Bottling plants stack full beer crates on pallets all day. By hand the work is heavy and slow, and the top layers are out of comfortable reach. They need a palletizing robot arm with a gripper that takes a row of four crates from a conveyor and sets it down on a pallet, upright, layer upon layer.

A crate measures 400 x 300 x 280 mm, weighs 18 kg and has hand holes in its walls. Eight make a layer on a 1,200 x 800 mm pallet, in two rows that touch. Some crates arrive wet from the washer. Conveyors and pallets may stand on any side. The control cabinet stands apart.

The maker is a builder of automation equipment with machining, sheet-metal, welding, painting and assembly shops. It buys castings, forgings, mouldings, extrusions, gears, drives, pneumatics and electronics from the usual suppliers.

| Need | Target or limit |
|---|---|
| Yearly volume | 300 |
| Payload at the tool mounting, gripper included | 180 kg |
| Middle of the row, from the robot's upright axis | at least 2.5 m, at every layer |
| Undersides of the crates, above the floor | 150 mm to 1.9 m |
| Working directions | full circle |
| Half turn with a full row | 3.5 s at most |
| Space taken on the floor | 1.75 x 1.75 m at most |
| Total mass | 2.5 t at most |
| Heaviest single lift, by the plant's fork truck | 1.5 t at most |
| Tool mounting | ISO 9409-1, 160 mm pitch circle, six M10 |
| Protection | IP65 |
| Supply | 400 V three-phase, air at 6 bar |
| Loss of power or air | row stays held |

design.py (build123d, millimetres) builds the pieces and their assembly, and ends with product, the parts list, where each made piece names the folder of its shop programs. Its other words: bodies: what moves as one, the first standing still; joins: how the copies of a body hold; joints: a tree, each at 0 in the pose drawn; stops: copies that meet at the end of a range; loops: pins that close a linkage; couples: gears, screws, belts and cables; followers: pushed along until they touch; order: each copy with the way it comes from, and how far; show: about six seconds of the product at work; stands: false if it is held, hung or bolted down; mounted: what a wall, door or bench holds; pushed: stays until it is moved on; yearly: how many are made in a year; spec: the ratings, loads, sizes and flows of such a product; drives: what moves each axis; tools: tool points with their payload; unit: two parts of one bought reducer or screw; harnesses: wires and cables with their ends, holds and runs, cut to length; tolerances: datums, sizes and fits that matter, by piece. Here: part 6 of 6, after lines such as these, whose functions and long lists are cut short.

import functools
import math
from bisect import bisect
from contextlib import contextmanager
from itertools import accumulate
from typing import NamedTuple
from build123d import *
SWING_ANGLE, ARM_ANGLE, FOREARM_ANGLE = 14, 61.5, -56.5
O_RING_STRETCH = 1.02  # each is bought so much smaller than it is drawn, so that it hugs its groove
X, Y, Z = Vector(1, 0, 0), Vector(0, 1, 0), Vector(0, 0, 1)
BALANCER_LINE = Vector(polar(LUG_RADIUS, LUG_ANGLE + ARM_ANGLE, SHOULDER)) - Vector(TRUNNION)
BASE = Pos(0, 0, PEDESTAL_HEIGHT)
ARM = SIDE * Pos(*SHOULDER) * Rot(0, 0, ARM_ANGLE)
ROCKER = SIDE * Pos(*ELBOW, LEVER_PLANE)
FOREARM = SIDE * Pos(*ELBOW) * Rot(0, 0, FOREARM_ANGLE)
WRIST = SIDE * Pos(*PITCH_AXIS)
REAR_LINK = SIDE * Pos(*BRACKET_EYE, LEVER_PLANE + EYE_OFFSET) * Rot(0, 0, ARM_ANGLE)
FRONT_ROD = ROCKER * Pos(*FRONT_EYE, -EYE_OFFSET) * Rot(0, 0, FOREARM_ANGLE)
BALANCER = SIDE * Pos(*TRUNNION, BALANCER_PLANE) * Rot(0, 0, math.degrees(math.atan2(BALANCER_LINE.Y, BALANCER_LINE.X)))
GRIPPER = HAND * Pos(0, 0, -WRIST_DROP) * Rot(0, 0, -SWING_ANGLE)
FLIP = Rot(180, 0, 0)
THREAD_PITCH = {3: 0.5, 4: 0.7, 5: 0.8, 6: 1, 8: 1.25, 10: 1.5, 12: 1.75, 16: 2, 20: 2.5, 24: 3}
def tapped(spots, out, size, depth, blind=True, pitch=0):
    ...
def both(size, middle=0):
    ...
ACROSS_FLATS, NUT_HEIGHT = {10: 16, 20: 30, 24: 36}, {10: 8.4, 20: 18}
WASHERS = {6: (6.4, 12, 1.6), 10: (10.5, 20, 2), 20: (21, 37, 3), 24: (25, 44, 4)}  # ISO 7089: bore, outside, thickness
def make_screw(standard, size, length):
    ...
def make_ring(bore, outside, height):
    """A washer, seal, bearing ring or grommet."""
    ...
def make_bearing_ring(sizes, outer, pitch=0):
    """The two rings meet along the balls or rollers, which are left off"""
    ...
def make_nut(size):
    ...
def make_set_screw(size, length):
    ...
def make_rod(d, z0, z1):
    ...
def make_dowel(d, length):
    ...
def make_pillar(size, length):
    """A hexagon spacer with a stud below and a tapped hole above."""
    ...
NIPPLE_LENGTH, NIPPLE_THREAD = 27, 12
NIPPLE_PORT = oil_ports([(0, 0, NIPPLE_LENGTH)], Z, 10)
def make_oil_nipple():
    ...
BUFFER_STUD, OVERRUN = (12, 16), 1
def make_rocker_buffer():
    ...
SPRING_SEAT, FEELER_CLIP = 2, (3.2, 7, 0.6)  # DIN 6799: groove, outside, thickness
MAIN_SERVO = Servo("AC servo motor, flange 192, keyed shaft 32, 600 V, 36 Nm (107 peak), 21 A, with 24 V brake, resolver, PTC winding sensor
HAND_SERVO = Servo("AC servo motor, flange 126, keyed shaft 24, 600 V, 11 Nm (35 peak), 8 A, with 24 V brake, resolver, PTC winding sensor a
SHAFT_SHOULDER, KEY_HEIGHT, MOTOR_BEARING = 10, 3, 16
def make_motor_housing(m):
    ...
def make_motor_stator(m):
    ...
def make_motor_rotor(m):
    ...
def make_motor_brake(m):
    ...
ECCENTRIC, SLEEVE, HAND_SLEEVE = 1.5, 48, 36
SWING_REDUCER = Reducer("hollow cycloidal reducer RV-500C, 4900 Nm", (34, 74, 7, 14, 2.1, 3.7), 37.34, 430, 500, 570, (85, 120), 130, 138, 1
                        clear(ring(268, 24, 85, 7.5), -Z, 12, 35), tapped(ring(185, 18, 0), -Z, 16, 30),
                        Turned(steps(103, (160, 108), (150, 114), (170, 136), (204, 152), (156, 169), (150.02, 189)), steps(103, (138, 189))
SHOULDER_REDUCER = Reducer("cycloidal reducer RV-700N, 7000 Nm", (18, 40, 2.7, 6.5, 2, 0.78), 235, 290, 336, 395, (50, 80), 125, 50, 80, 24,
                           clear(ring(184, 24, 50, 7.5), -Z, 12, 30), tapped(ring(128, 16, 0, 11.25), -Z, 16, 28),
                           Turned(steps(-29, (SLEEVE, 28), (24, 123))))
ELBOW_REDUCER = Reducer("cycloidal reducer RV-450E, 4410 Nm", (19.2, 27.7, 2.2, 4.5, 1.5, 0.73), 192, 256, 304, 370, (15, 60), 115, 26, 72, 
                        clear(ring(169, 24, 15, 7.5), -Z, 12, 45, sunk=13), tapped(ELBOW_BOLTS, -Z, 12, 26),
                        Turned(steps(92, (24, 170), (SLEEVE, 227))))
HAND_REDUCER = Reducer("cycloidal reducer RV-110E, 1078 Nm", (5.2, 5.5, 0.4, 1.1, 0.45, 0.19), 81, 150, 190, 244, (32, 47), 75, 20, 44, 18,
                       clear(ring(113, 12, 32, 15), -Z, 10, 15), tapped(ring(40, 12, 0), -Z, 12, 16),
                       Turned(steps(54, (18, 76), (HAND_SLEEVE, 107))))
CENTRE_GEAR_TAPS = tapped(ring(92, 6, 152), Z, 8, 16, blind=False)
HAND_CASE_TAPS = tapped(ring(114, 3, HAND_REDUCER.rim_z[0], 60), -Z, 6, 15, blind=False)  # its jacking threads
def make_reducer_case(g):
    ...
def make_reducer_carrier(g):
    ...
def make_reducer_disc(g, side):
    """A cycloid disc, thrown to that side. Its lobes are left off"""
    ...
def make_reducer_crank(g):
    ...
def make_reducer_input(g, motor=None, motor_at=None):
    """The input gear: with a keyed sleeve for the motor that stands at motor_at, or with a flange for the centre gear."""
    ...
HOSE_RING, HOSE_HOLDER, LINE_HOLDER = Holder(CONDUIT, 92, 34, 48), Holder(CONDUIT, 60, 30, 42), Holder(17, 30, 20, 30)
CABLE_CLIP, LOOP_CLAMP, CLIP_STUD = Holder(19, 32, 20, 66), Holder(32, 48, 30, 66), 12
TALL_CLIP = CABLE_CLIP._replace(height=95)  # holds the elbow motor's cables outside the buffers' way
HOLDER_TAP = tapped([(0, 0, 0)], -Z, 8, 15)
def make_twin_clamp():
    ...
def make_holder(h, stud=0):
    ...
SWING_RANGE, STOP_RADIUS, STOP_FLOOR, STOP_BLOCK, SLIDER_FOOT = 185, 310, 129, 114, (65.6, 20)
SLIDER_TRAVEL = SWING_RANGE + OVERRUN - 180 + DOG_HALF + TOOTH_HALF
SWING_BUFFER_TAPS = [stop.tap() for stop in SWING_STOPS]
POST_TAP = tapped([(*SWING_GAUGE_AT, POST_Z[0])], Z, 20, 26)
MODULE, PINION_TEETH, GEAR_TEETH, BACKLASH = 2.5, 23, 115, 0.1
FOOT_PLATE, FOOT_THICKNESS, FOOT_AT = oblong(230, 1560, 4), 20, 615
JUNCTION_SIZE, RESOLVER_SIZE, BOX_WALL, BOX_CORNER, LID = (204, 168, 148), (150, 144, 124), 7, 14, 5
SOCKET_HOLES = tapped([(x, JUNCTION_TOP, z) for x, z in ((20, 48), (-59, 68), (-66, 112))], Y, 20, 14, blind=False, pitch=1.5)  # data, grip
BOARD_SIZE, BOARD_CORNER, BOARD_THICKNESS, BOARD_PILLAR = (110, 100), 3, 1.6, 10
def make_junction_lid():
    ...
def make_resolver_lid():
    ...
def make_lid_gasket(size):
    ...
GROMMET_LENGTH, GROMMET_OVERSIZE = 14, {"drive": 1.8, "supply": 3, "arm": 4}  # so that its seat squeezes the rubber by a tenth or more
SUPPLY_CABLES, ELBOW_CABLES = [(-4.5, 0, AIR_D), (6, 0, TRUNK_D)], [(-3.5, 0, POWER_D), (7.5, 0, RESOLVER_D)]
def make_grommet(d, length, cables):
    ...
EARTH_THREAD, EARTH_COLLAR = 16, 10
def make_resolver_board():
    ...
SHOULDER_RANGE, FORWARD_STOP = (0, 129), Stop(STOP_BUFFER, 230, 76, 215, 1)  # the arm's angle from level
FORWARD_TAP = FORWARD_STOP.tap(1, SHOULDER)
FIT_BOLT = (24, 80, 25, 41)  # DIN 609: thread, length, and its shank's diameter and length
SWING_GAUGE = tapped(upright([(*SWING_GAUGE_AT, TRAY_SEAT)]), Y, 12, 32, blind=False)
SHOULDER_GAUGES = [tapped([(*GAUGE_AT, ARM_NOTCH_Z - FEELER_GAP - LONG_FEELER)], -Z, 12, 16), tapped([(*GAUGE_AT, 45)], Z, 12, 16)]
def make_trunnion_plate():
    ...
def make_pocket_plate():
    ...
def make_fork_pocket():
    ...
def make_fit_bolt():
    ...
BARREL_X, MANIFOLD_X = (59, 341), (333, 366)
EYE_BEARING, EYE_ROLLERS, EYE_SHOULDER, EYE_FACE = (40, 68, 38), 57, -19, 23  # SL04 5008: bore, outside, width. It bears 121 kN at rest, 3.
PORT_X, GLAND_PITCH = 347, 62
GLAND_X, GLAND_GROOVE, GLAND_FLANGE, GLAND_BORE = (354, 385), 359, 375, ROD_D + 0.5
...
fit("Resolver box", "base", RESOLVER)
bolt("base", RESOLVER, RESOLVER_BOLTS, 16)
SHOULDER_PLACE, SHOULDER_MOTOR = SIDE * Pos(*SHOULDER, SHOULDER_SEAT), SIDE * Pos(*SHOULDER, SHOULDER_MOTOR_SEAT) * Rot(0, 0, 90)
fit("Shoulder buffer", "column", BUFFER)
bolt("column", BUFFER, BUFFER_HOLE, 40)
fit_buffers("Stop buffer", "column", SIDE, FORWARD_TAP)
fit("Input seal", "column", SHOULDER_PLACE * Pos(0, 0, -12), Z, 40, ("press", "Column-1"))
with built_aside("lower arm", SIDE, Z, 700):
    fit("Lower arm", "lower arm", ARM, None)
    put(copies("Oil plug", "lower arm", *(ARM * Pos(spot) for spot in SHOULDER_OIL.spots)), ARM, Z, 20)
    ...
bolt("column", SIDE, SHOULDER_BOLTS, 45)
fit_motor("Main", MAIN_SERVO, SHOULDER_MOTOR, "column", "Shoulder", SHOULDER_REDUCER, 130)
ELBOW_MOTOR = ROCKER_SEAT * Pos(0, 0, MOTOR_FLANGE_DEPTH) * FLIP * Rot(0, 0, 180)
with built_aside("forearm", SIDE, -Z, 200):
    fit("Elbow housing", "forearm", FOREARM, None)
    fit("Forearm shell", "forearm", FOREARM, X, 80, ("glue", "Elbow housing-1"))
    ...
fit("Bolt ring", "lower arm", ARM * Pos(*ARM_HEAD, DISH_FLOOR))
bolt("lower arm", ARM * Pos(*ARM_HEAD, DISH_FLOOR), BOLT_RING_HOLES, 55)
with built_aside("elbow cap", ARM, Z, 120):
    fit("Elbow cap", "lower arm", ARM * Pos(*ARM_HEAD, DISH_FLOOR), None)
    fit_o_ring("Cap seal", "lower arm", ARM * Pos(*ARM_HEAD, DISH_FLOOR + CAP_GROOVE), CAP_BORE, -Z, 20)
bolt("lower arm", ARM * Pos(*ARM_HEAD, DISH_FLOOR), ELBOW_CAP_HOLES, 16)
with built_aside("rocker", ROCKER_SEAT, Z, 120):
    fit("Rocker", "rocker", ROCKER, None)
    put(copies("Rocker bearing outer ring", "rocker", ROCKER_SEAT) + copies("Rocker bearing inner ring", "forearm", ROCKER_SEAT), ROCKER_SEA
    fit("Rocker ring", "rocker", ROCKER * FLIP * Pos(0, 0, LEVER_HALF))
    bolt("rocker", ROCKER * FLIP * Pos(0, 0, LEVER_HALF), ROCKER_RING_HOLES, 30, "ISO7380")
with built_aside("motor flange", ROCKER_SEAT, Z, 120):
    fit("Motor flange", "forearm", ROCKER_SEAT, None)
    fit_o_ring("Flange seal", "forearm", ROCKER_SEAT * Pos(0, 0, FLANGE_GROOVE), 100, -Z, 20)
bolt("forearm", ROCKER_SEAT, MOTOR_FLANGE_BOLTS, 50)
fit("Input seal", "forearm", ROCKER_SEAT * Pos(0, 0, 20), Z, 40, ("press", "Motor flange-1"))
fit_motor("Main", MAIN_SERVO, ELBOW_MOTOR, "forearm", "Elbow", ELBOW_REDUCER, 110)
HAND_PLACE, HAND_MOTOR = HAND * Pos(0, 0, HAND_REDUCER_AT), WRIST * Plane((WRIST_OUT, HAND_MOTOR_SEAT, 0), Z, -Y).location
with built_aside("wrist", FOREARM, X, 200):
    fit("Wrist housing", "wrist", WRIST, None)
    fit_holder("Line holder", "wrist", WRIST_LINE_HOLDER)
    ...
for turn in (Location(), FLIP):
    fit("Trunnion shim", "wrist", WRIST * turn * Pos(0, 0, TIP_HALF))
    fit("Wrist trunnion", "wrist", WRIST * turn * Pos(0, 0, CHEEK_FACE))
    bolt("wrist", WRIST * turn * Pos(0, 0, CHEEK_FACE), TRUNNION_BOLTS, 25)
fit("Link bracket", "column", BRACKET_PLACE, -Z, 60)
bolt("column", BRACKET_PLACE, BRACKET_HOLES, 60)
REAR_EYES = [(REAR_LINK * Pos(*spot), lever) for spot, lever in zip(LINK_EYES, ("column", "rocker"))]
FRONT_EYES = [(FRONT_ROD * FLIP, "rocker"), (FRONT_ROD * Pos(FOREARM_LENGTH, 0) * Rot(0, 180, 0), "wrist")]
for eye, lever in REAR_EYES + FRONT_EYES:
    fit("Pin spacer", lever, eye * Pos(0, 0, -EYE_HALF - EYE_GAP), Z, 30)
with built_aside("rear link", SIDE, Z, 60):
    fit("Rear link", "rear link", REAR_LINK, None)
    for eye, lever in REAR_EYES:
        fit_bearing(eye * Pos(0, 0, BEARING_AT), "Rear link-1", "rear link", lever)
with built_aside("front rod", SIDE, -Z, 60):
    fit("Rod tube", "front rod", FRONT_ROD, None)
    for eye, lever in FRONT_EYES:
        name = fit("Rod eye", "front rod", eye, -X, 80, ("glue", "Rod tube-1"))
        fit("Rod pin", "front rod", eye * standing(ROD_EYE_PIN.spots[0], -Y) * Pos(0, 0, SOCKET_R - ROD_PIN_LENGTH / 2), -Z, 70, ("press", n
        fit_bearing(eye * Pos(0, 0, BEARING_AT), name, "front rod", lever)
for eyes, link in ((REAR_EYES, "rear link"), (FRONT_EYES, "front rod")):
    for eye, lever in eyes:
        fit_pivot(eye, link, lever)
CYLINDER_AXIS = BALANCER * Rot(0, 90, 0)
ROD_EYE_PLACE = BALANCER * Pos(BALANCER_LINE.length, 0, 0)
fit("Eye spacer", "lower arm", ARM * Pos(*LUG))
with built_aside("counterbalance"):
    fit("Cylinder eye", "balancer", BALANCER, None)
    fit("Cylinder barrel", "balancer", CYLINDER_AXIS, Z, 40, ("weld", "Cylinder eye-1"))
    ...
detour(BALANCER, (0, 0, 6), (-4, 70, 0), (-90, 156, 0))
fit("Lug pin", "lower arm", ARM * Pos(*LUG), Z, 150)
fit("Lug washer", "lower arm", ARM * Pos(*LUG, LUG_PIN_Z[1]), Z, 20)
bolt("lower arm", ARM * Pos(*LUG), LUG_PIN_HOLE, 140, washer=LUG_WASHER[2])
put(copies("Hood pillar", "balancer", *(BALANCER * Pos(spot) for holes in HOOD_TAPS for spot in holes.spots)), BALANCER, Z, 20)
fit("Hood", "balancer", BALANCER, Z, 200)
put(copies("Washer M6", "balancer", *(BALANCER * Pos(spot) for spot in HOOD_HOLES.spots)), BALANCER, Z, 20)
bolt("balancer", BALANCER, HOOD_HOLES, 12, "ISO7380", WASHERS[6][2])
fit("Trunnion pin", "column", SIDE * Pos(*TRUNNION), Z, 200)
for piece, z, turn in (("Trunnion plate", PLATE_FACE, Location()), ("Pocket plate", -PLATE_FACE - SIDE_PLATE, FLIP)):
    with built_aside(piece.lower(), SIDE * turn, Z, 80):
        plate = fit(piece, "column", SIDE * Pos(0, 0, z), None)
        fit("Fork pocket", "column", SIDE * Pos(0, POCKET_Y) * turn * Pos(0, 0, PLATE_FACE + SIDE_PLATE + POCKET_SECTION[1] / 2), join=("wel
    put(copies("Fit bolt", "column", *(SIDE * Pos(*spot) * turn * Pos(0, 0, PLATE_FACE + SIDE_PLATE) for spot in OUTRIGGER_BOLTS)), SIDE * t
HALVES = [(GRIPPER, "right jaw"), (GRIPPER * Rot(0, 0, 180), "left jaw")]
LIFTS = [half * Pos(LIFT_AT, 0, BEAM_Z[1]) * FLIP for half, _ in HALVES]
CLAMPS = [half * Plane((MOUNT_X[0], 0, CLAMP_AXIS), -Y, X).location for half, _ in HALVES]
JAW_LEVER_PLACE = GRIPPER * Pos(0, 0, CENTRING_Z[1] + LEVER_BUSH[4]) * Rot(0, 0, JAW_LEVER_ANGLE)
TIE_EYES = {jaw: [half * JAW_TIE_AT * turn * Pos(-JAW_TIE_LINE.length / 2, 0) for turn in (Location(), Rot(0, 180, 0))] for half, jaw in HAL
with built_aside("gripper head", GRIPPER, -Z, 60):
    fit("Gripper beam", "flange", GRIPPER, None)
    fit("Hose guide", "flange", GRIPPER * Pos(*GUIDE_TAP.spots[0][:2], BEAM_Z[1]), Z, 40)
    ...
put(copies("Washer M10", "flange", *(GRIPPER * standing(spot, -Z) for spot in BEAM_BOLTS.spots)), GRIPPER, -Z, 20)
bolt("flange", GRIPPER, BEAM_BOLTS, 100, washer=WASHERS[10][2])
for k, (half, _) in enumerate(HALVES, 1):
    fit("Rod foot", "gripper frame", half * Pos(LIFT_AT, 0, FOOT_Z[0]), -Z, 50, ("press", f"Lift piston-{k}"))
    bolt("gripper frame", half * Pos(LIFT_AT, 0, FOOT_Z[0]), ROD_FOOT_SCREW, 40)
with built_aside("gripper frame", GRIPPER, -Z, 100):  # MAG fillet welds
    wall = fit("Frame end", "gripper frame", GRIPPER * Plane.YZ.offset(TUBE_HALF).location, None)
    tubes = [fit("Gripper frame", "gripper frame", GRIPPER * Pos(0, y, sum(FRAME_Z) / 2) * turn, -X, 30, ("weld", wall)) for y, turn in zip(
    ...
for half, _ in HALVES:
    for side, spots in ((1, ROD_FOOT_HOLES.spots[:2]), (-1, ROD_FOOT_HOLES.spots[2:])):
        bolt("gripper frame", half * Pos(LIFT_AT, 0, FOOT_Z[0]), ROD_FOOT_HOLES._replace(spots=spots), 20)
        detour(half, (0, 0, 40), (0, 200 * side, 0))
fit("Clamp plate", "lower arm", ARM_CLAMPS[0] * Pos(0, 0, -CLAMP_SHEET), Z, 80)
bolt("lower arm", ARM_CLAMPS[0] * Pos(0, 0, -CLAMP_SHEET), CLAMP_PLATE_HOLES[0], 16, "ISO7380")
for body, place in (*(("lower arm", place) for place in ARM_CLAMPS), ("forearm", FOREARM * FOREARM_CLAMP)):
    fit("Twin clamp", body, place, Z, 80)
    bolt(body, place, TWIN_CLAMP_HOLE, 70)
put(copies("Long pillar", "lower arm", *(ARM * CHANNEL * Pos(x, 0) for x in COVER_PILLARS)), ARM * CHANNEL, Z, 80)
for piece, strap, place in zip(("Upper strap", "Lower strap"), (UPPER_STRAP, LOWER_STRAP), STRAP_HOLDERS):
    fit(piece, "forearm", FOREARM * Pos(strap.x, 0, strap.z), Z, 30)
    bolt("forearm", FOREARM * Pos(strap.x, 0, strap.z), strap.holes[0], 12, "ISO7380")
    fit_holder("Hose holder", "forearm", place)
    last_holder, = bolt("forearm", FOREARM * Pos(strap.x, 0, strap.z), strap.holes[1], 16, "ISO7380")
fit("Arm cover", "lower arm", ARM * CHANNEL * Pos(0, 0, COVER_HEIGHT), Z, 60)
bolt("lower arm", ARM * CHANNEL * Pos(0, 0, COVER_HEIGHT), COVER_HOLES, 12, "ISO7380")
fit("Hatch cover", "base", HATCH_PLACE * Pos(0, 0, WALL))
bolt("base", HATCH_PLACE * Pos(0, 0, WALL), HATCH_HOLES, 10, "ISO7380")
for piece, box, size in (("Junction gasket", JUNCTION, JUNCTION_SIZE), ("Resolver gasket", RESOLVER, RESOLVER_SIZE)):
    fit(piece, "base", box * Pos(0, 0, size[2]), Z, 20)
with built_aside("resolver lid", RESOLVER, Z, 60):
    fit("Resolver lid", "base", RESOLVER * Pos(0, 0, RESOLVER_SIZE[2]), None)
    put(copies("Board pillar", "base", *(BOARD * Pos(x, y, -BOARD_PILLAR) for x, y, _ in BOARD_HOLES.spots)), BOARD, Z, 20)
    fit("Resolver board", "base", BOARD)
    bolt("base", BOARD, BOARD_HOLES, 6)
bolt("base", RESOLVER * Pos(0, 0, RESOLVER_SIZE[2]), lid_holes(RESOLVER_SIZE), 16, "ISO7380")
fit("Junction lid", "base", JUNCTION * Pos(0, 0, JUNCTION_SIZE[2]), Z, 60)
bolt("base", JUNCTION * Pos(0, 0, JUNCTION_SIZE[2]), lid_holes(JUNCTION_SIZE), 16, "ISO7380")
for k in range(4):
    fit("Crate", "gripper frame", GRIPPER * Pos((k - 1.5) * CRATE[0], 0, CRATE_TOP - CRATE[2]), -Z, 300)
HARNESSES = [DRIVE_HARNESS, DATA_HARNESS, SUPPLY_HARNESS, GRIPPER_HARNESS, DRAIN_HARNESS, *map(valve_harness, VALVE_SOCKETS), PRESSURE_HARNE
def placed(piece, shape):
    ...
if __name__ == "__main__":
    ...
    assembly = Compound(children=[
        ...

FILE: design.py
        *placed("Forearm tip", make_forearm_tip()),  # Forearm tip
        *placed("Pivot bearing outer ring", make_bearing_ring(BEARING, True)),  # Pivot bearing outer ring
        *placed("Pivot bearing inner ring", make_bearing_ring(BEARING, False)),  # Pivot bearing inner ring
        *placed("Cable clip", make_holder(CABLE_CLIP, CLIP_STUD)),  # Cable clip
        *placed("Tall clip", make_holder(TALL_CLIP, CLIP_STUD)),  # Tall clip
        *placed("Arm grommet", make_grommet(ARM_GROMMET[0] + GROMMET_OVERSIZE["arm"], ARM_GROMMET[1], ELBOW_CABLES)),  # Arm grommet
        *placed("Elbow reducer case", make_reducer_case(ELBOW_REDUCER)),  # Elbow reducer case
        *placed("Elbow reducer carrier", make_reducer_carrier(ELBOW_REDUCER)),  # Elbow reducer carrier
        *placed("Elbow main bearing", make_ring(ELBOW_REDUCER.carrier, ELBOW_REDUCER.case - 16, ELBOW_REDUCER.bearings[1])),  # Elbow main bearing
        *placed("Elbow output seal", make_ring(ELBOW_REDUCER.carrier, ELBOW_REDUCER.case - 16, 6)),  # Elbow output seal
        *placed("Elbow front disc", make_reducer_disc(ELBOW_REDUCER, -1)),  # Elbow front disc
        *placed("Elbow rear disc", make_reducer_disc(ELBOW_REDUCER, 1)),  # Elbow rear disc
        *placed("Elbow crankshaft", make_reducer_crank(ELBOW_REDUCER)),  # Elbow crankshaft
        *placed("Elbow case seal", make_o_ring(*O_RINGS["Elbow case seal"])),  # Elbow case seal
        *placed("Bolt ring", make_bolt_ring()),  # Bolt ring
        *placed("Elbow cap", make_elbow_cap()),  # Elbow cap
        *placed("Cap seal", make_o_ring(*O_RINGS["Cap seal"])),  # Cap seal
        *placed("Rocker buffer", make_rocker_buffer()),  # Rocker buffer
        *placed("Rocker", make_rocker()),  # Rocker
        *placed("Rocker bearing outer ring", make_bearing_ring(ROCKER_BEARING, True)),  # Rocker bearing outer ring
        *placed("Rocker bearing inner ring", make_bearing_ring(ROCKER_BEARING, False)),  # Rocker bearing inner ring
        *placed("Rocker ring", make_rocker_ring()),  # Rocker ring
        *placed("Motor flange", make_motor_flange()),  # Motor flange
        *placed("Flange seal", make_o_ring(*O_RINGS["Flange seal"])),  # Flange seal
        *placed("Elbow input gear", make_reducer_input(ELBOW_REDUCER, MAIN_SERVO, PLACES["Elbow input gear"][0].inverse() * ELBOW_MOTOR)),  # Elbow input gear
        *placed("Wrist housing", make_wrist_housing()),  # Wrist housing
        *placed("Line holder", make_holder(LINE_HOLDER)),  # Line holder
        *placed("Motor adapter", make_motor_adapter()),  # Motor adapter
        *placed("Hand input seal", make_ring(HAND_SLEEVE, 52, 7)),  # Hand input seal
        *placed("Hand reducer case", make_reducer_case(HAND_REDUCER)),  # Hand reducer case
        *placed("Hand reducer carrier", make_reducer_carrier(HAND_REDUCER)),  # Hand reducer carrier
        *placed("Hand main bearing", make_ring(HAND_REDUCER.carrier, HAND_REDUCER.case - 16, HAND_REDUCER.bearings[1])),  # Hand main bearing
        *placed("Hand output seal", make_ring(HAND_REDUCER.carrier, HAND_REDUCER.case - 16, 6)),  # Hand output seal
        *placed("Hand front disc", make_reducer_disc(HAND_REDUCER, -1)),  # Hand front disc
        *placed("Hand rear disc", make_reducer_disc(HAND_REDUCER, 1)),  # Hand rear disc
        *placed("Hand crankshaft", make_reducer_crank(HAND_REDUCER)),  # Hand crankshaft
        *placed("Hand case seal", make_o_ring(*O_RINGS["Hand case seal"])),  # Hand case seal
        *placed("Rotary union stator", make_union_stator()),  # Rotary union stator
        *placed("Rotary union rotor", make_union_rotor()),  # Rotary union rotor
        *placed("Tool flange", make_tool_flange()),  # Tool flange
        *placed("Hand motor housing", make_motor_housing(HAND_SERVO)),  # Hand motor housing
        *placed("Hand motor stator", make_motor_stator(HAND_SERVO)),  # Hand motor stator
        *placed("Hand motor brake", make_motor_brake(HAND_SERVO)),  # Hand motor brake
        *placed("Hand motor resolver", make_ring(16.5, 52, 18)),  # Hand motor resolver
        *placed("Hand motor bearing", make_ring(HAND_SERVO.shaft + 8.05, 2.5 * HAND_SERVO.shaft, MOTOR_BEARING)),  # Hand motor bearing
        *placed("Hand motor rotor", make_motor_rotor(HAND_SERVO)),  # Hand motor rotor
        *placed("Hand input gear", make_reducer_input(HAND_REDUCER, HAND_SERVO, PLACES["Hand input gear"][0].inverse() * HAND_MOTOR)),  # Hand input gear
        *placed("Oil nipple", make_oil_nipple()),  # Oil nipple
        *placed("Wrist trunnion", make_wrist_trunnion()),  # Wrist trunnion
        *placed("Trunnion shim", make_ring(*SHIM)),  # Trunnion shim
        *placed("Link bracket", make_link_bracket()),  # Link bracket
        *placed("Pin spacer", make_pin_spacer()),  # Pin spacer
        *placed("Rear link", make_rear_link()),  # Rear link
        *placed("Rod tube", make_rod_tube()),  # Rod tube
        *placed("Rod eye", make_rod_eye()),  # Rod eye
        *placed("Rod pin", make_rod(8, 0, ROD_PIN_LENGTH)),  # Rod pin
        *placed("Link pin", make_link_pin()),  # Link pin
        *placed("Pin washer", make_pin_washer()),  # Pin washer
        *placed("Bearing cap", make_bearing_cap()),  # Bearing cap
        *placed("Cylinder eye", make_cylinder_eye()),  # Cylinder eye
        *placed("Cylinder barrel", make_cylinder_barrel()),  # Cylinder barrel
        *placed("Manifold", make_manifold()),  # Manifold
        *placed("Eye bearing outer ring", make_bearing_ring(EYE_BEARING, True, EYE_ROLLERS)),  # Eye bearing outer ring
        *placed("Eye bearing inner ring", make_bearing_ring(EYE_BEARING, False, EYE_ROLLERS)),  # Eye bearing inner ring
        *placed("Piston rod", make_piston_rod()),  # Piston rod
        *placed("Piston", make_piston()),  # Piston
        *placed("Set screw", make_set_screw(PISTON_LOCK.d, LOCK_SCREW)),  # Set screw
        *placed("Piston seal", make_ring(*PISTON_SEAL)),  # Piston seal
        *placed("Piston band", make_guide_band(*PISTON_BAND)),  # Piston band
        *placed("Gland", make_gland()),  # Gland
        *placed("Gland seal", make_o_ring(*O_RINGS["Gland seal"])),  # Gland seal
        *placed("Rod seal", make_ring(*ROD_SEAL)),  # Rod seal
        *placed("Rod band", make_guide_band(*ROD_BAND)),  # Rod band
        *placed("Rod wiper", make_ring(*WIPER)),  # Rod wiper
        *placed("Rod end", make_rod_end()),  # Rod end
        *placed("Lug bearing outer ring", make_bearing_ring(LUG_BEARING, True, LUG_ROLLERS)),  # Lug bearing outer ring
        *placed("Lug bearing inner ring", make_bearing_ring(LUG_BEARING, False, LUG_ROLLERS)),  # Lug bearing inner ring
        *placed("Grease nipple", make_grease_nipple()),  # Grease nipple
        *placed("Accumulator", make_accumulator()),  # Accumulator
        *placed("Filling valve", make_filling_valve()),  # Filling valve
        *placed("Pressure gauge", make_pressure_gauge()),  # Pressure gauge
        *placed("Eye spacer", make_eye_spacer()),  # Eye spacer
        *placed("Lug pin", make_lug_pin()),  # Lug pin
        *placed("Lug washer", make_ring(*LUG_WASHER)),  # Lug washer
        *placed("Hood pillar", make_pillar(6, HOOD_PILLAR)),  # Hood pillar
        *placed("Hood", make_hood()),  # Hood
        *placed("Washer M6", make_ring(*WASHERS[6])),  # Washer M6
        *placed("Trunnion pin", make_trunnion_pin()),  # Trunnion pin
        *placed("Trunnion plate", make_trunnion_plate()),  # Trunnion plate
        *placed("Fork pocket", make_fork_pocket()),  # Fork pocket
        *placed("Pocket plate", make_pocket_plate()),  # Pocket plate
        *placed("Fit bolt", make_fit_bolt()),  # Fit bolt
        *placed("Gripper beam", make_gripper_beam()),  # Gripper beam
        *placed("Hose guide", make_hose_guide()),  # Hose guide
        *placed("Lift cylinder", make_lift_cylinder()),  # Lift cylinder
        *placed("Lift bush", make_ring(*LIFT_BUSH)),  # Lift bush
        *placed("Cushion screw", make_cushion_screw()),  # Cushion screw
        *placed("Lift throttle", make_throttle()),  # Lift throttle
        *placed("Lift switch", make_lift_switch()),  # Lift switch
        *placed("Lift piston", make_lift_piston()),  # Lift piston
        *placed("Flange spacer", make_flange_spacer()),  # Flange spacer
        *placed("Flange ring", make_flange_ring()),  # Flange ring
        *placed("Washer M10", make_ring(*WASHERS[10])),  # Washer M10
        *placed("Rod foot", make_rod_foot()),  # Rod foot
        *placed("Gripper frame", make_gripper_frame()),  # Gripper frame
        *placed("Frame end", make_frame_end()),  # Frame end
        *placed("Frame bridge", make_frame_bridge()),  # Frame bridge
        *placed("Hose bar", make_hose_bar()),  # Hose bar
        *placed("Cross member", make_cross_member()),  # Cross member
        *placed("Rail bed", make_rail_bed()),  # Rail bed
        *placed("Valve deck", make_valve_deck()),  # Valve deck
        *placed("Cylinder mount", make_cylinder_mount()),  # Cylinder mount
        *placed("Clamp cylinder", make_clamp_cylinder()),  # Clamp cylinder
        *placed("Clamp piston", make_clamp_piston()),  # Clamp piston
        *placed("Reed switch", make_reed_switch()),  # Reed switch
        *placed("Open switch", make_reed_switch()),  # Open switch
        *placed("Jaw throttle", make_throttle()),  # Jaw throttle
        *placed("Jaw lug", make_jaw_lug()),  # Jaw lug
        *placed("Guide rail", make_rail()),  # Guide rail
        *placed("Carriage", make_carriage()),  # Carriage
        *placed("Jaw", make_jaw()),  # Jaw
        *placed("Jaw gusset", make_jaw_gusset()),  # Jaw gusset
        *placed("Jaw carrier", make_jaw_carrier()),  # Jaw carrier
        *placed("Pad plate", make_pad_plate()),  # Pad plate
        *placed("Jaw pad", make_jaw_pad()),  # Jaw pad
        *placed("Centring post", make_centring_post()),  # Centring post
        *placed("Centring frame", make_centring_frame()),  # Centring frame
        *placed("Jaw lever", make_jaw_lever()),  # Jaw lever
        *placed("Lever bush", make_lever_bush()),  # Lever bush
        *placed("Lever pin", make_lever_pin()),  # Lever pin
        *placed("Jaw tie", make_jaw_tie()),  # Jaw tie
        *placed("Tie end", make_tie_end()),  # Tie end
        *placed("Tie ball", make_tie_ball()),  # Tie ball
        *placed("Nut M10", make_nut(10)),  # Nut M10
        *placed("Centring fork", make_centring_fork()),  # Centring fork
        *placed("Terminal box", make_terminal_box()),  # Terminal box
        *placed("Valve block", make_valve_block()),  # Valve block
        *placed("Pressure switch", make_pressure_switch()),  # Pressure switch
        *placed("Clamp plate", make_clamp_plate()),  # Clamp plate
        *placed("Twin clamp", make_twin_clamp()),  # Twin clamp

        *placed("Upper strap", make_upper_strap()),  # Upper strap
        *placed("Hose holder", make_holder(HOSE_HOLDER)),  # Hose holder
        *placed("Lower strap", make_lower_strap()),  # Lower strap
        *placed("Arm cover", make_arm_cover()),  # Arm cover
        *placed("Junction gasket", make_lid_gasket(JUNCTION_SIZE)),  # Junction gasket
        *placed("Resolver gasket", make_lid_gasket(RESOLVER_SIZE)),  # Resolver gasket
        *placed("Resolver lid", make_resolver_lid()),  # Resolver lid
        *placed("Board pillar", make_pillar(3, BOARD_PILLAR)),  # Board pillar
        *placed("Resolver board", make_resolver_board()),  # Resolver board
        *placed("Junction lid", make_junction_lid()),  # Junction lid
        *placed("Crate", make_crate()),  # Crate
        *placed("Dowel 6x20", make_dowel(6, 20)),  # Dowel 6x20
        *placed("Diamond pin", make_diamond_pin()),  # Diamond pin
        *placed("Dowel 16x26", make_dowel(16, 26)),  # Dowel 16x26
        *placed("Dowel 20x50", make_dowel(20, 50)),  # Dowel 20x50
        *placed("Countersunk screw M6x16", make_screw("ISO10642", 6, 16)),  # Countersunk screw M6x16
        *placed("Countersunk screw M6x20", make_screw("ISO10642", 6, 20)),  # Countersunk screw M6x20
        *placed("Countersunk screw M8x20", make_screw("ISO10642", 8, 20)),  # Countersunk screw M8x20
        *placed("Countersunk screw M8x25", make_screw("ISO10642", 8, 25)),  # Countersunk screw M8x25
        *placed("Countersunk screw M8x45", make_screw("ISO10642", 8, 45)),  # Countersunk screw M8x45
        *placed("Countersunk screw M10x30", make_screw("ISO10642", 10, 30)),  # Countersunk screw M10x30
        *placed("Countersunk screw M10x35", make_screw("ISO10642", 10, 35)),  # Countersunk screw M10x35
        *placed("Hexagon bolt M24x65", make_screw("ISO4017", 24, 65)),  # Hexagon bolt M24x65
        *placed("Cap screw M3x6", make_screw("ISO4762", 3, 6)),  # Cap screw M3x6
        *placed("Cap screw M4x12", make_screw("ISO4762", 4, 12)),  # Cap screw M4x12
        *placed("Cap screw M5x8", make_screw("ISO4762", 5, 8)),  # Cap screw M5x8
        *placed("Cap screw M5x16", make_screw("ISO4762", 5, 16)),  # Cap screw M5x16
        *placed("Cap screw M6x16", make_screw("ISO4762", 6, 16)),  # Cap screw M6x16
        *placed("Cap screw M6x20", make_screw("ISO4762", 6, 20)),  # Cap screw M6x20
        *placed("Cap screw M8x20", make_screw("ISO4762", 8, 20)),  # Cap screw M8x20
        *placed("Cap screw M8x25", make_screw("ISO4762", 8, 25)),  # Cap screw M8x25
        *placed("Cap screw M8x45", make_screw("ISO4762", 8, 45)),  # Cap screw M8x45
        *placed("Cap screw M8x50", make_screw("ISO4762", 8, 50)),  # Cap screw M8x50
        *placed("Cap screw M8x60", make_screw("ISO4762", 8, 60)),  # Cap screw M8x60
        *placed("Cap screw M8x70", make_screw("ISO4762", 8, 70)),  # Cap screw M8x70
        *placed("Cap screw M10x25", make_screw("ISO4762", 10, 25)),  # Cap screw M10x25
        *placed("Cap screw M10x30", make_screw("ISO4762", 10, 30)),  # Cap screw M10x30
        *placed("Cap screw M10x35", make_screw("ISO4762", 10, 35)),  # Cap screw M10x35
        *placed("Cap screw M10x40", make_screw("ISO4762", 10, 40)),  # Cap screw M10x40
        *placed("Cap screw M10x45", make_screw("ISO4762", 10, 45)),  # Cap screw M10x45
        *placed("Cap screw M10x50", make_screw("ISO4762", 10, 50)),  # Cap screw M10x50
        *placed("Cap screw M10x100", make_screw("ISO4762", 10, 100)),  # Cap screw M10x100
        *placed("Cap screw M12x20", make_screw("ISO4762", 12, 20)),  # Cap screw M12x20
        *placed("Cap screw M12x30", make_screw("ISO4762", 12, 30)),  # Cap screw M12x30
        *placed("Cap screw M12x35", make_screw("ISO4762", 12, 35)),  # Cap screw M12x35
        *placed("Cap screw M12x40", make_screw("ISO4762", 12, 40)),  # Cap screw M12x40
        *placed("Cap screw M12x50", make_screw("ISO4762", 12, 50)),  # Cap screw M12x50
        *placed("Cap screw M12x55", make_screw("ISO4762", 12, 55)),  # Cap screw M12x55
        *placed("Cap screw M12x80", make_screw("ISO4762", 12, 80)),  # Cap screw M12x80
        *placed("Cap screw M12x110", make_screw("ISO4762", 12, 110)),  # Cap screw M12x110
        *placed("Cap screw M12x130", make_screw("ISO4762", 12, 130)),  # Cap screw M12x130
        *placed("Cap screw M12x140", make_screw("ISO4762", 12, 140)),  # Cap screw M12x140
        *placed("Cap screw M16x40", make_screw("ISO4762", 16, 40)),  # Cap screw M16x40
        *placed("Cap screw M16x45", make_screw("ISO4762", 16, 45)),  # Cap screw M16x45
        *placed("Cap screw M16x55", make_screw("ISO4762", 16, 55)),  # Cap screw M16x55
        *placed("Cap screw M16x60", make_screw("ISO4762", 16, 60)),  # Cap screw M16x60
        *placed("Button screw M5x10", make_screw("ISO7380", 5, 10)),  # Button screw M5x10
        *placed("Button screw M5x16", make_screw("ISO7380", 5, 16)),  # Button screw M5x16
        *placed("Button screw M6x12", make_screw("ISO7380", 6, 12)),  # Button screw M6x12
        *placed("Button screw M6x16", make_screw("ISO7380", 6, 16)),  # Button screw M6x16
        *placed("Button screw M8x16", make_screw("ISO7380", 8, 16)),  # Button screw M8x16
        *placed("Button screw M8x30", make_screw("ISO7380", 8, 30)),  # Button screw M8x30
        *placed("Button screw M8x40", make_screw("ISO7380", 8, 40)),  # Button screw M8x40
    ])

BLUE, BLACK, CARBON, GREY = "#3385db paint", "black paint", "#4d4652 paint", "#55525a paint"
IRON, CAST_ALLOY, ALLOY, SHEET_ALLOY = "ductile iron", "aluminium A356", "aluminium 6061-T6", "aluminium 5052-H32"
STEEL, WELDING_STEEL, SHAFT_STEEL, PIN_STEEL, GEAR_STEEL, SHEET_STEEL = "mild steel S235", "structural steel S355", "steel C45", "alloy steel 42CrMo4", "case-hardening steel 16MnCr5", "steel DC01"
MADE = [(STEEL, BLUE, "Pedestal top, Pedestal front, Pedestal side, Pedestal foot, Trunnion plate, Pocket plate, Rocker ring"),
        (IRON, BLUE, "Base, Column, Rear link"),
        (CAST_ALLOY, BLUE, "Lower arm, Hose tray, Junction box, Elbow housing, Rocker, Link bracket, Rod eye, Wrist housing"),
        (CAST_ALLOY, CARBON, "Forearm shell, Forearm tip"), (CAST_ALLOY, BLACK, "Resolver box"),
        (SHEET_STEEL, BLACK, "Swing guard"), (SHEET_STEEL, CARBON, "Arm cover"), (WELDING_STEEL, "zinc steel", "Tie plate, Upper strap, Lower strap"), (STEEL, GREY, "Fork pocket"),
        (SHEET_ALLOY, BLUE, "Junction lid"), (SHEET_ALLOY, BLACK, "Resolver lid"), (SHEET_ALLOY, "white paint", "Sign plate"),
        (ALLOY, BLUE, "Elbow cap, Bearing cap, Jaw carrier, Cylinder mount"), (ALLOY, BLACK, "Rod tube"),
        (ALLOY, "aluminium", "Motor adapter, Flange spacer, Hose guide, Jaw, Jaw gusset, Jaw lug, Pad plate, Centring frame, Centring fork, Centring post"),
        ("aluminium 6063-T6", "aluminium", "Gripper beam"), (WELDING_STEEL, BLACK, "Cylinder eye, Cylinder barrel, Manifold"),
        (SHAFT_STEEL, "blackened steel", "Cable tube, Pinion washer, Pin spacer, Eye spacer, Motor flange, Tool flange"), (SHAFT_STEEL, BLUE, "Pin washer"), (IRON, "blackened steel", "Gland, Piston"),
        (SHAFT_STEEL, "zinc steel", "Gauge cartridge"), (PIN_STEEL, "blackened steel", "Link pin"), (PIN_STEEL, BLUE, "Trunnion pin, Wrist trunnion"), (PIN_STEEL, "chrome", "Piston rod"),
        (GEAR_STEEL, "steel", "Centre gear, Swing pinion"), ("ABS", "#3385db plastic", "Hood"), ("rubber NR", "black rubber", "Jaw pad"), ("FR4", "green plastic", "Resolver board"),
        (WELDING_STEEL, BLUE, "Gripper frame, Frame end, Frame bridge, Hose bar, Cross member, Rail bed, Valve deck"), (WELDING_STEEL, "zinc steel", "Stop cover"), (PIN_STEEL, "blackened steel", "Stop dog"),
        (SHAFT_STEEL, "zinc steel", "Rod foot"), (PIN_STEEL, "blackened steel", "Notch post, Stop slider"), (ALLOY, "black anodised aluminium", "Flange ring, Gauge plate"),
        ("stainless steel 304", "stainless steel", "Short feeler, Long feeler, Feeler spring"), (SHEET_STEEL, BLACK, "Clamp plate"),
        (STEEL, BLUE, "Hatch wall, Cable bar"), (SHEET_STEEL, BLUE, "Hatch cover"), (WELDING_STEEL, BLUE, "Bolt ring"), ("aluminium 6063-T6", "black anodised aluminium", "Stop buffer, Elbow buffer"),
        (SHAFT_STEEL, "zinc steel", "Rod end"), (PIN_STEEL, "blackened steel", "Lug pin, Lever pin"), (WELDING_STEEL, "zinc steel", "Jaw lever"), (ALLOY, "aluminium", "Jaw tie"),
        ("aluminium 6063-T6", "black anodised aluminium", "Rocker buffer")]
MADE_THREADS = {"Gauge cartridge": male_thread(12, -4, -14), "Hose guide": male_thread(24, -6, -20), "Column": threads(SWING_GAUGE, *SHOULDER_GAUGES, FORWARD_TAP), "Elbow housing": threads(*ELBOW_GAUGES, FAR_LUG_TAPS[0]),
                "Gauge plate": threads(FLANGE_GAUGE), "Base": threads(POST_TAP, *SWING_BUFFER_TAPS), "Notch post": male_thread(POST_TAP.d, -6, -24), "Lower arm": threads(*RIB_TAPS),
                **dict.fromkeys(("Stop buffer", "Elbow buffer", "Rocker buffer"), male_thread(BUFFER_STUD[0], -4, -BUFFER_STUD[1])), "Rod end": threads(ROD_END_TAP),
                "Gripper beam": threads(GUIDE_TAP), "Piston": threads(PISTON_TAP), "Piston rod": [t for ends in PISTON_ROD_THREADS for t in male_thread(24, *ends, ROD_PITCH)]}


def unit(name, kg, parts, **more):
    """The parts of one bought unit, each with its share of the mass, its finish and its threads."""
    return {piece: {"bought": name, "material": "steel", "finish": finish, "grams": round(1000 * kg * share, 1), **({"threads": sum(taps, [])} if taps else {}), **more}
            for piece, (share, finish, *taps) in parts.items()}


def bought(piece, name, kg, finish, *taps, **more):
    return unit(name, kg, {piece: (1, finish, *taps)}, **more)


def reducer_unit(name, g, finish):
    case, carrier, bearing, cycloid, crank, gear = g.kg
    return unit(f"{g.name}, ordered with the ratio {g.ratio:g}", 1, {f"{name} reducer case": (case, finish, *[threads(HAND_CASE_TAPS)] * (g is HAND_REDUCER)),
                            f"{name} reducer carrier": (carrier, "steel", threads(g.carrier_bolts)), f"{name} main bearing": (bearing, "steel"),
                            f"{name} output seal": (bearing / 20, "black rubber"), f"{name} front disc": (cycloid, "steel"), f"{name} rear disc": (cycloid, "steel"),
                            f"{name} crankshaft": (crank, "steel"), f"{name} input gear": (gear, "steel", *[threads(CENTRE_GEAR_TAPS)] * (g is SWING_REDUCER))})


def motor_unit(name, m):
    return unit(m.name, m.kg, {f"{name} motor housing": (0.35, BLACK), f"{name} motor stator": (0.34, "copper"), f"{name} motor rotor": (0.22, "steel", threads(m.shaft_hole)),
                               f"{name} motor brake": (0.06, "steel"), f"{name} motor resolver": (0.01, "brass"), f"{name} motor bearing": (0.01, "steel")})


def pillar(piece, size, length):
    return bought(piece, f"hexagon spacer M{size} x {length}", size * size * length * 1.7e-5, "zinc steel", male_thread(size, 0, -1.5 * size), threads(tapped([(0, 0, length)], Z, size, 2 * size)))


def hinge(name, on, moves, frame, travel=None, **more):
    return {"name": name, "type": "hinge", "on": on, "moves": moves, "at": point(frame), "axis": way(frame, Z), **({"range": travel} if travel else {}), **more}


def slide(name, on, moves, frame, travel):
    return {**hinge(name, on, moves, frame, travel), "type": "slide"}


def loop(a, b, frame):
    return {"between": [a, b], "at": point(frame), "axis": way(frame, Z)}


def drive(joint, motor, number, rated, peak, speed):
    return {"joint": joint, "by": [f"{motor} motor stator-{number}", f"{motor} motor rotor-{number}"], "rated": rated, "peak": peak, "speed": speed, "brake": True}


ELBOW_FOLD = ARM_ANGLE - FOREARM_ANGLE
ROCKER_TRAVEL = [FOREARM_ANGLE - angle for angle in FOREARM_STOPS]
PISTON_GAP = BALANCER_LINE.length + PISTON_AT - BARREL_X[0]
CLAMP_ROD_THREAD = male_thread(CLAMP_CYLINDER.thread[0], CLAMP_CYLINDER.rod_end, CLAMP_CYLINDER.rod_end + CLAMP_CYLINDER.thread[2], CLAMP_CYLINDER.thread[1])
TIE_END_THREAD = [{"male": True, "d": 10, "pitch": THREAD_PITCH[10], "from": (TIE_END_LENGTH, 0, 0), "to": (19, 0, 0)}]
RUBBER, NYLON = {"material": "rubber NBR"}, {"material": "PA6"}
product = {
    "name": "Four-axis palletizing robot with crate gripper",
    "yearly": 300,
    "pieces": {
        **{piece: {"folder": piece.lower().replace(" ", "_"), "material": material, "finish": finish, **({"threads": MADE_THREADS[piece]} if piece in MADE_THREADS else {})}
           for material, finish, pieces in MADE for piece in pieces.split(", ")},
        **{piece: {"bought": f"{standard} M{size}x{length}"} for piece, (standard, size, length) in SCREWS.items()},
        **{f"Washer M{size}": {"bought": f"ISO7089 M{size}"} for size in WASHERS}, **{f"Nut M{size}": {"bought": f"ISO4032 M{size}"} for size in NUT_HEIGHT},
        "Rod pin": {"bought": f"ISO2338 8x{ROD_PIN_LENGTH}"},
        **{piece: {"bought": f"ISO2338 {d}x{length}"} for piece, (d, length) in DOWELS.items()}, "Feeler clip": {"bought": f"DIN6799 {FEELER_CLIP[0]}"},
        **{piece: {"bought": f"O-ring NBR 70, cord {cord}, bore {round(bore / O_RING_STRETCH)} before it is stretched into its groove", "finish": "black rubber", **RUBBER}
           for piece, (bore, cord) in O_RINGS.items()},
        **bought("Floor anchor", "resin anchor stud M20", 0.18, "zinc steel", male_thread(20, 55, -FOOT_THICKNESS)),
        **reducer_unit("Swing", SWING_REDUCER, "blackened steel"), **reducer_unit("Shoulder", SHOULDER_REDUCER, "blackened steel"),
        **reducer_unit("Elbow", ELBOW_REDUCER, "blackened steel"), **reducer_unit("Hand", HAND_REDUCER, "steel"),
        **motor_unit("Main", MAIN_SERVO), **motor_unit("Hand", HAND_SERVO),
        **unit("double-row angular contact ball bearing 3208-2RS C3", 0.6, {"Pivot bearing outer ring": (0.6, "steel"), "Pivot bearing inner ring": (0.4, "steel")}),
        **unit("full-complement cylindrical roller bearing SL04 5008-PP", 0.55, {"Eye bearing outer ring": (0.5, "steel"), "Eye bearing inner ring": (0.5, "steel")}),
        **unit("deep groove ball bearing 61830", 1.15, {"Gear bearing outer ring": (0.55, "steel"), "Gear bearing inner ring": (0.45, "steel")}),
        **bought("Diamond pin", "diamond locating pin, head 10 f7 x 12, press shank 8 x6 x 8, hardened and ground", 0.01, "steel"),
        **bought("Trunnion shim", "shim ring DIN 988 40 x 50", 0.003, "steel"),
        **bought("Fit bolt", "hexagon fit bolt DIN 609 M24 x 80, 8.8", 0.39, "blackened steel", male_thread(FIT_BOLT[0], -FIT_BOLT[3], -FIT_BOLT[1])),
        **unit("crossed roller bearing RB25025, sealed", 5, {"Rocker bearing outer ring": (0.55, "steel"), "Rocker bearing inner ring": (0.45, "steel")}),
        **bought("Tube seal", "shaft seal 130 x 160 x 12", 0.11, "black rubber", **RUBBER), **bought("Input seal", "shaft seal 48 x 68 x 10", 0.03, "black rubber", **RUBBER),
        **bought("Hand input seal", "shaft seal 36 x 52 x 7", 0.015, "black rubber", **RUBBER), **bought("Rod seal", "rod seal 32 x 39 x 6, 400 bar", 0.003, "black rubber", **RUBBER),
        **bought("Piston seal", "piston seal ISO 7425-1, 63 x 47.5 x 6.3, polyurethane slide ring on a rubber energiser, 400 bar", 0.01, "black rubber", **RUBBER),
        **bought("Rod wiper", "rod wiper 32 x 40 x 4", 0.002, "black rubber", **RUBBER),
        **bought("Piston band", "split guide band 63 x 60 x 9.7, bronze-filled PTFE", 0.009, "brown plastic", material="PTFE", flexible=True),
        **bought("Rod band", "split guide band 32 x 35 x 9.7, bronze-filled PTFE", 0.005, "brown plastic", material="PTFE", flexible=True),
        **bought("Drive grommet", "slit sealing grommet 42 for eight cables, IP66", 0.01, "black rubber", **RUBBER), **bought("Supply grommet", "slit sealing grommet 32 for two cables, IP66", 0.01, "black rubber", **RUBBER),
        **bought("Arm grommet", "slit sealing grommet 50 for two cables, IP66", 0.03, "black rubber", **RUBBER),
        **bought("Junction gasket", "endless EPDM foam cord 3, 657 long", 0.003, "black rubber", material="foam"),
        **bought("Resolver gasket", "endless EPDM foam cord 3, 501 long", 0.002, "black rubber", material="foam"),
        **bought("Earth stud", "earthing stud M6 with toothed washer and lock nut", 0.02, "brass", male_thread(6, 0, -EARTH_THREAD), material="brass"),
        **bought("Oil plug", "screw plug DIN 908 M10x1 with sealing ring", 0.008, "copper", male_thread(10, 0, -8, 1)),
        **bought("Oil nipple", "lubrication extension M10x1, taper thread", 0.03, "copper", male_thread(10, 0, -NIPPLE_THREAD, 1), threads(NIPPLE_PORT)),
        **bought("Shoulder buffer", "polyurethane stop buffer 130 x 52 x 40 with steel sleeve", 0.3, "#3385db plastic", material="TPU"),
        **{piece: entry for kind in ("elbow", "fitting") for piece, entry in bought(
            f"Drain {kind}", f"push-in {kind} for a 10 mm hose, taper thread M10x1", 0.03, "nickel", male_thread(10, 0, -8, 1), material="brass").items()},
        **unit("sealed spherical roller bearing BS2-2207-2RS, 35 x 72 x 28", 0.52, {"Lug bearing outer ring": (0.6, "steel"), "Lug bearing inner ring": (0.4, "steel")}),
        **bought("Grease nipple", "funnel grease nipple DIN 3405 M6", 0.002, "zinc steel", male_thread(GREASE_TAP.d, 0, -5)),
        **bought("Lug washer", "large washer ISO 7093 for M12", 0.022, "zinc steel"), "Set screw": {"bought": f"ISO4026 M{PISTON_LOCK.d}x{LOCK_SCREW}"},
        **bought("Accumulator", "hydraulic pressure vessel 0.75 l, 210 bar, with a nitrogen cushion charged to 52 bar", 2.8, BLACK, male_thread(16, 0, -10, 1.5)),
        **bought("Filling valve", "hydraulic filling coupling M10x1 with check valve and cap, 400 bar", 0.07, "zinc steel", male_thread(10, 0, -9, 1)),
        **bought("Pressure gauge", "pressure gauge 50, 250 bar, with burst disc", 0.15, "stainless steel", male_thread(10, 0, -9, 1)),
        **pillar("Hood pillar", 6, HOOD_PILLAR), **pillar("Long pillar", 6, COVER_HEIGHT), **pillar("Board pillar", 3, BOARD_PILLAR),
        **bought("Motor socket", "heavy-duty connector Han-Modular 24B, six four-pole modules 830 V 40 A and earth, with hood", 0.9, "aluminium", material="aluminium"),
        **bought("Data socket", "M23 17-pole bulkhead socket with plug", 0.15, "nickel", male_thread(20, 0, -14, SOCKET_HOLES.pitch), material="brass"),
        **bought("Signal socket", "M23 12-pole bulkhead socket with plug", 0.15, "nickel", male_thread(20, 0, -14, SOCKET_HOLES.pitch), material="brass"),
        **bought("Air coupling", "bulkhead air coupling, 10 bar", 0.15, "brass", male_thread(20, 0, -14, SOCKET_HOLES.pitch), material="brass"),
        **bought("Tray cap", "rubber blanking cap 58 for a 25 hole", 0.03, "black rubber", **RUBBER),
        **bought("Twin clamp", "twin hose clamp DIN 3015-3, 42", 0.12, "black plastic", **NYLON),
        **bought("Hose ring", "hinged conduit clamp 42 with wear ring", 0.16, "dark grey plastic", threads(HOLDER_TAP), **NYLON),
        **bought("Hose holder", "hinged conduit clamp 42", 0.06, "black plastic", threads(HOLDER_TAP), **NYLON),
        **bought("Cable clip", "hinged cable clamp 19 with M8 stud", 0.025, "black plastic", male_thread(8, 0, -CLIP_STUD), **NYLON),
        **bought("Tall clip", "hinged stand-off cable clamp 19 x 95 with M8 stud", 0.035, "black plastic", male_thread(8, 0, -CLIP_STUD), **NYLON),
        **bought("Loop clamp", "hinged cable clamp 32 with M8 stud", 0.05, "black plastic", male_thread(8, 0, -CLIP_STUD), **NYLON),
        **bought("Line holder", "hinged cable clamp 17", 0.02, "black plastic", threads(HOLDER_TAP), **NYLON),
        **unit("rotary union with slip ring, one air passage 10 bar, twelve rings 24 V 2 A", 5.5,
               {"Rotary union stator": (0.45, "aluminium", threads(UNION_PORT)), "Rotary union rotor": (0.55, BLACK, threads(UNION_TAPS))}, material="aluminium"),
        **unit(LIFT_CYLINDER.name, LIFT_CYLINDER.kg, {"Lift cylinder": (0.522, "aluminium", threads(LIFT_CYLINDER.taps, LIFT_CYLINDER.ports, CUSHION_PORT)), "Lift piston": (0.44, "chrome", threads(LIFT_ROD_TAP)),
                                                      "Lift bush": (0.013, "bronze"), "Cushion screw": (0.012, "brass", male_thread(CUSHION_PORT.d, 0, -8, CUSHION_PORT.pitch))}),
        **{piece: entry for kind in ("Lift", "Jaw") for piece, entry in bought(
            f"{kind} throttle", f"one-way exhaust throttle G 3/8 with push-in fitting for a 6 mm hose, 10 bar, set for the {kind.lower()}", 0.05, "nickel", male_thread(AIR_PORT[0], 0, -8, AIR_PORT[1]), material="aluminium").items()},
        **unit("maintenance-free rod end ISO 12240-4, series K, male M10", 0.056, {"Tie end": (0.75, "zinc steel", TIE_END_THREAD), "Tie ball": (0.25, "steel")}),
        **bought("Lever bush", "flanged plain bush 16 x 18 x 12, PTFE-lined", 0.006, "bronze"),
        **bought("Pressure switch", "pressure switch M10x1, 10 bar, 24 V, with two outputs and a lead", 0.05, "stainless steel", male_thread(PRESSURE_PORT.d, 0, -8, PRESSURE_PORT.pitch)),
        **unit(CLAMP_CYLINDER.name, CLAMP_CYLINDER.kg, {"Clamp cylinder": (0.62, "aluminium", threads(CLAMP_CYLINDER.taps, CLAMP_CYLINDER.ports)), "Clamp piston": (0.38, "chrome", CLAMP_ROD_THREAD)}),
        **bought("Lift switch", "reed switch 24 V with tie-rod clip", 0.006, "black plastic", **NYLON),
        **unit("linear guide size 30, rail 280 with long roller carriage RGH30HA", 2.4, {"Guide rail": (0.52, "steel"), "Carriage": (0.48, "#8a8590 paint", threads(CARRIAGE_TAPS))}),
        **bought("Terminal box", "sensor and valve distributor box IP65, 24 V, 12-pole M12 trunk socket and five two-signal M12 ports", 0.8, "#dfe3dc plastic", material="PC"),
        **bought("Valve block", "valve terminal with regulator, check valve and silencers, two bistable 5/2 valves, each with an M12 plug, 24 V 3 W, 6 bar", 1.6, "aluminium", threads(PRESSURE_PORT), material="aluminium"),
        **{piece: entry for name, state in zip(JAW_SWITCHES, ("shut", "open")) for piece, entry in bought(name, f"reed switch 24 V with slot clip, for the jaws {state}", 0.003, "black plastic", **NYLON).items()},
        **bought("Crate", "beer crate 400 x 300 with twenty bottles", 18, "black plastic", material="HDPE", prop=True)},  # held by the jaws' friction, and counted with the frame's body

    "bodies": BODIES,
    "joins": JOINS,
    "joints": [
        hinge("swing", "base", "column", SWING_PLACE * Pos(0, 0, 60), [-SWING_RANGE - SWING_ANGLE, SWING_RANGE - SWING_ANGLE]),
        hinge("trailing stop", "base", "stop slider", BASE * Pos(0, 0, STOP_FLOOR + SLIDER_FOOT[1] / 2), list(both(SLIDER_TRAVEL))),
        hinge("shoulder", "column", "lower arm", ARM * Pos(0, 0, 85), [angle - ARM_ANGLE for angle in SHOULDER_RANGE]),  # the program must keep the gripper off pedestal and column
        hinge("elbow", "lower arm", "forearm", FOREARM * Pos(0, 0, 55), [ELBOW_FOLD - fold for fold in FOLD_RANGE[::-1]],  # the whole range; at each shoulder angle the controller allows a part, and the rocker's stops bar the rest
              controller_limit={"sum_of": ["shoulder", "elbow"], "range": [angle - FOREARM_ANGLE for angle in FOREARM_RANGE]}),
        hinge("pitch", "forearm", "wrist", WRIST),  # this and the other undriven hinges without a range turn only as far as the loops take them
        hinge("flange", "wrist", "flange", HAND_PLACE * Pos(0, 0, 35), [-350 + SWING_ANGLE, 350 + SWING_ANGLE]),
        hinge("rocker", "forearm", "rocker", ROCKER, sorted(ROCKER_TRAVEL)), hinge("rear link", "column", "rear link", REAR_LINK), hinge("front rod", "rocker", "front rod", FRONT_ROD),
        hinge("balancer", "column", "balancer", BALANCER),
        slide("balancer stroke", "balancer", "balancer rod", CYLINDER_AXIS * Pos(0, 0, 200), [-PISTON_GAP, GLAND_X[0] - PISTON_LENGTH - BARREL_X[0] - PISTON_GAP]),
        hinge("centre gear", "column", "centre gear", CENTRE_GEAR),  # its bearing sits in the reducer's carrier on the base; its turns are counted from the column
        hinge("swing rotor", "column", "swing rotor", SWING_MOTOR * FLIP),
        hinge("shoulder rotor", "column", "shoulder rotor", SHOULDER_MOTOR), hinge("elbow rotor", "forearm", "elbow rotor", ELBOW_MOTOR), hinge("hand rotor", "wrist", "hand rotor", HAND_MOTOR * FLIP),
        slide("lift", "flange", "gripper frame", LIFTS[0] * FLIP, [0, STROKE]),
        *(slide(jaw, "gripper frame", jaw, place, [0, STROKE - JAW_RESERVE]) for (_, jaw), place in zip(HALVES, CLAMPS)),  # without crates each jaw closes by its reserve too
        hinge("jaw lever", "gripper frame", "jaw lever", JAW_LEVER_PLACE * Pos(0, 0, JAW_LEVER_THICKNESS / 2)), *(hinge(f"{jaw} tie", "jaw lever", f"{jaw} tie", eye) for jaw, (eye, _) in TIE_EYES.items())],
    "followers": [{"joint": "trailing stop", "between": ["Stop slider-1", "Stop dog-1"], "pushed": True}],
    "stops": [{"joint": "trailing stop", "at": at, "between": ["Stop slider-1", f"Stop buffer-{k}"]} for k, at in enumerate(both(SLIDER_TRAVEL), 1)]
             + [{"joint": "rocker", "at": at, "between": ["Rocker-1", f"Rocker buffer-{k}"]} for k, at in enumerate(ROCKER_TRAVEL, 1)],
    "loops": [loop("rear link", "rocker", REAR_EYES[1][0]), loop("front rod", "wrist", FRONT_EYES[1][0] * FLIP), loop("balancer rod", "lower arm", ROD_EYE_PLACE),
              *(loop(f"{jaw} tie", jaw, eye * FLIP) for jaw, (_, eye) in TIE_EYES.items())],
    # In each reducer the drive goes from the input gear through crankshafts and discs; a couple names only its two ends
    "couples": [{"follows": "centre gear", "drive": "swing", "ratio": -SWING_REDUCER.ratio, "between": ["Swing input gear-1", "Swing reducer carrier-1"], "unit": True},
                {"follows": "swing rotor", "drive": "centre gear", "ratio": -GEAR_TEETH / PINION_TEETH, "between": ["Swing pinion-1", "Centre gear-1"]},
                *({"follows": f"{name.lower()} rotor", "drive": joint, "ratio": ratio, "between": [f"{name} input gear-1", f"{name} reducer {output}-1"], "unit": True}
                  for name, joint, ratio, output in (("Shoulder", "shoulder", -SHOULDER_REDUCER.ratio, "case"), ("Elbow", "elbow", -ELBOW_REDUCER.ratio, "carrier"), ("Hand", "flange", HAND_REDUCER.ratio, "carrier")))],
    # The 180 kg include the gripper. Stretched out with them, the elbow holds 3.4 kNm and the shoulder 8.9, of which the counterbalance takes 5.6.
    "drives": [drive("swing", "Main", 1, 4900, 12250, 105), drive("shoulder", "Main", 2, 7000, 17500, 95), drive("elbow", "Main", 3, 4410, 11025, 95), drive("flange", "Hand", 1, 750, 2400, 300),
               {"joint": "lift", "by": ["Lift cylinder-1", "Lift piston-1"], "rated": 2770, "peak": 2770, "speed": 150, "brake": False},  # the pull of both cylinders, of which one is named
               {"joint": "right jaw", "by": ["Clamp cylinder-1", "Clamp piston-1"], "rated": 2720, "peak": 3010, "speed": 200, "brake": False}],  # the left jaw is tied to it, and its own cylinder gives as much again
    "tools": [{"on": "Tool flange-1", "at": point(GRIPPER), "payload_kg": 180}],
    "tolerances": {"together": [["Forearm shell", "Elbow housing"], ["Forearm shell", "Forearm tip"]],
                   **{name: {"datums": [[65, 0, 0], [FLANGE_PILOT / 2, 0, 3]], "features": [{"at": [*FLANGE_DOWEL.spots[0][:2], z], "size": "H7", "position": DOWEL_POSITION}]}
                      for name, z in (("Tool flange", FLANGE_PLATE / 2), ("Flange ring", -RING_THICKNESS / 2))}},
    "harnesses": HARNESSES,
    "order": ORDER[0],
    "show": [{"move": {"shoulder": 20, "elbow": 5, "lift": 60}, "seconds": 1},
             {"move": {"swing": 165, "flange": -75, "shoulder": 8, "elbow": 25}, "seconds": 2},
             {"move": {"shoulder": -22, "elbow": 28, "lift": 0}, "seconds": 1},
             {"move": {"right jaw": 80}, "seconds": 0.5},
             {"move": {"right jaw": 0}, "seconds": 0.5},
             {"move": {"swing": 0, "flange": 0, "shoulder": 0, "elbow": 0}, "seconds": 2}],
    "stands": False,
    "mounted": anchors + feet,
    # The only flow listed is the counterbalance's; air runs in the hoses and through bought units
    "spec": {"grams": (1212 + 935 + 108) * 1000, "volts": 400, "ip": 65,
             "flows": [{"of": "hydraulic oil", "bar": 150, "in": point(BALANCER, 300, 24, 0), "out": point(BALANCER, PORT_X, 70, 0), "bore": 8}]}}
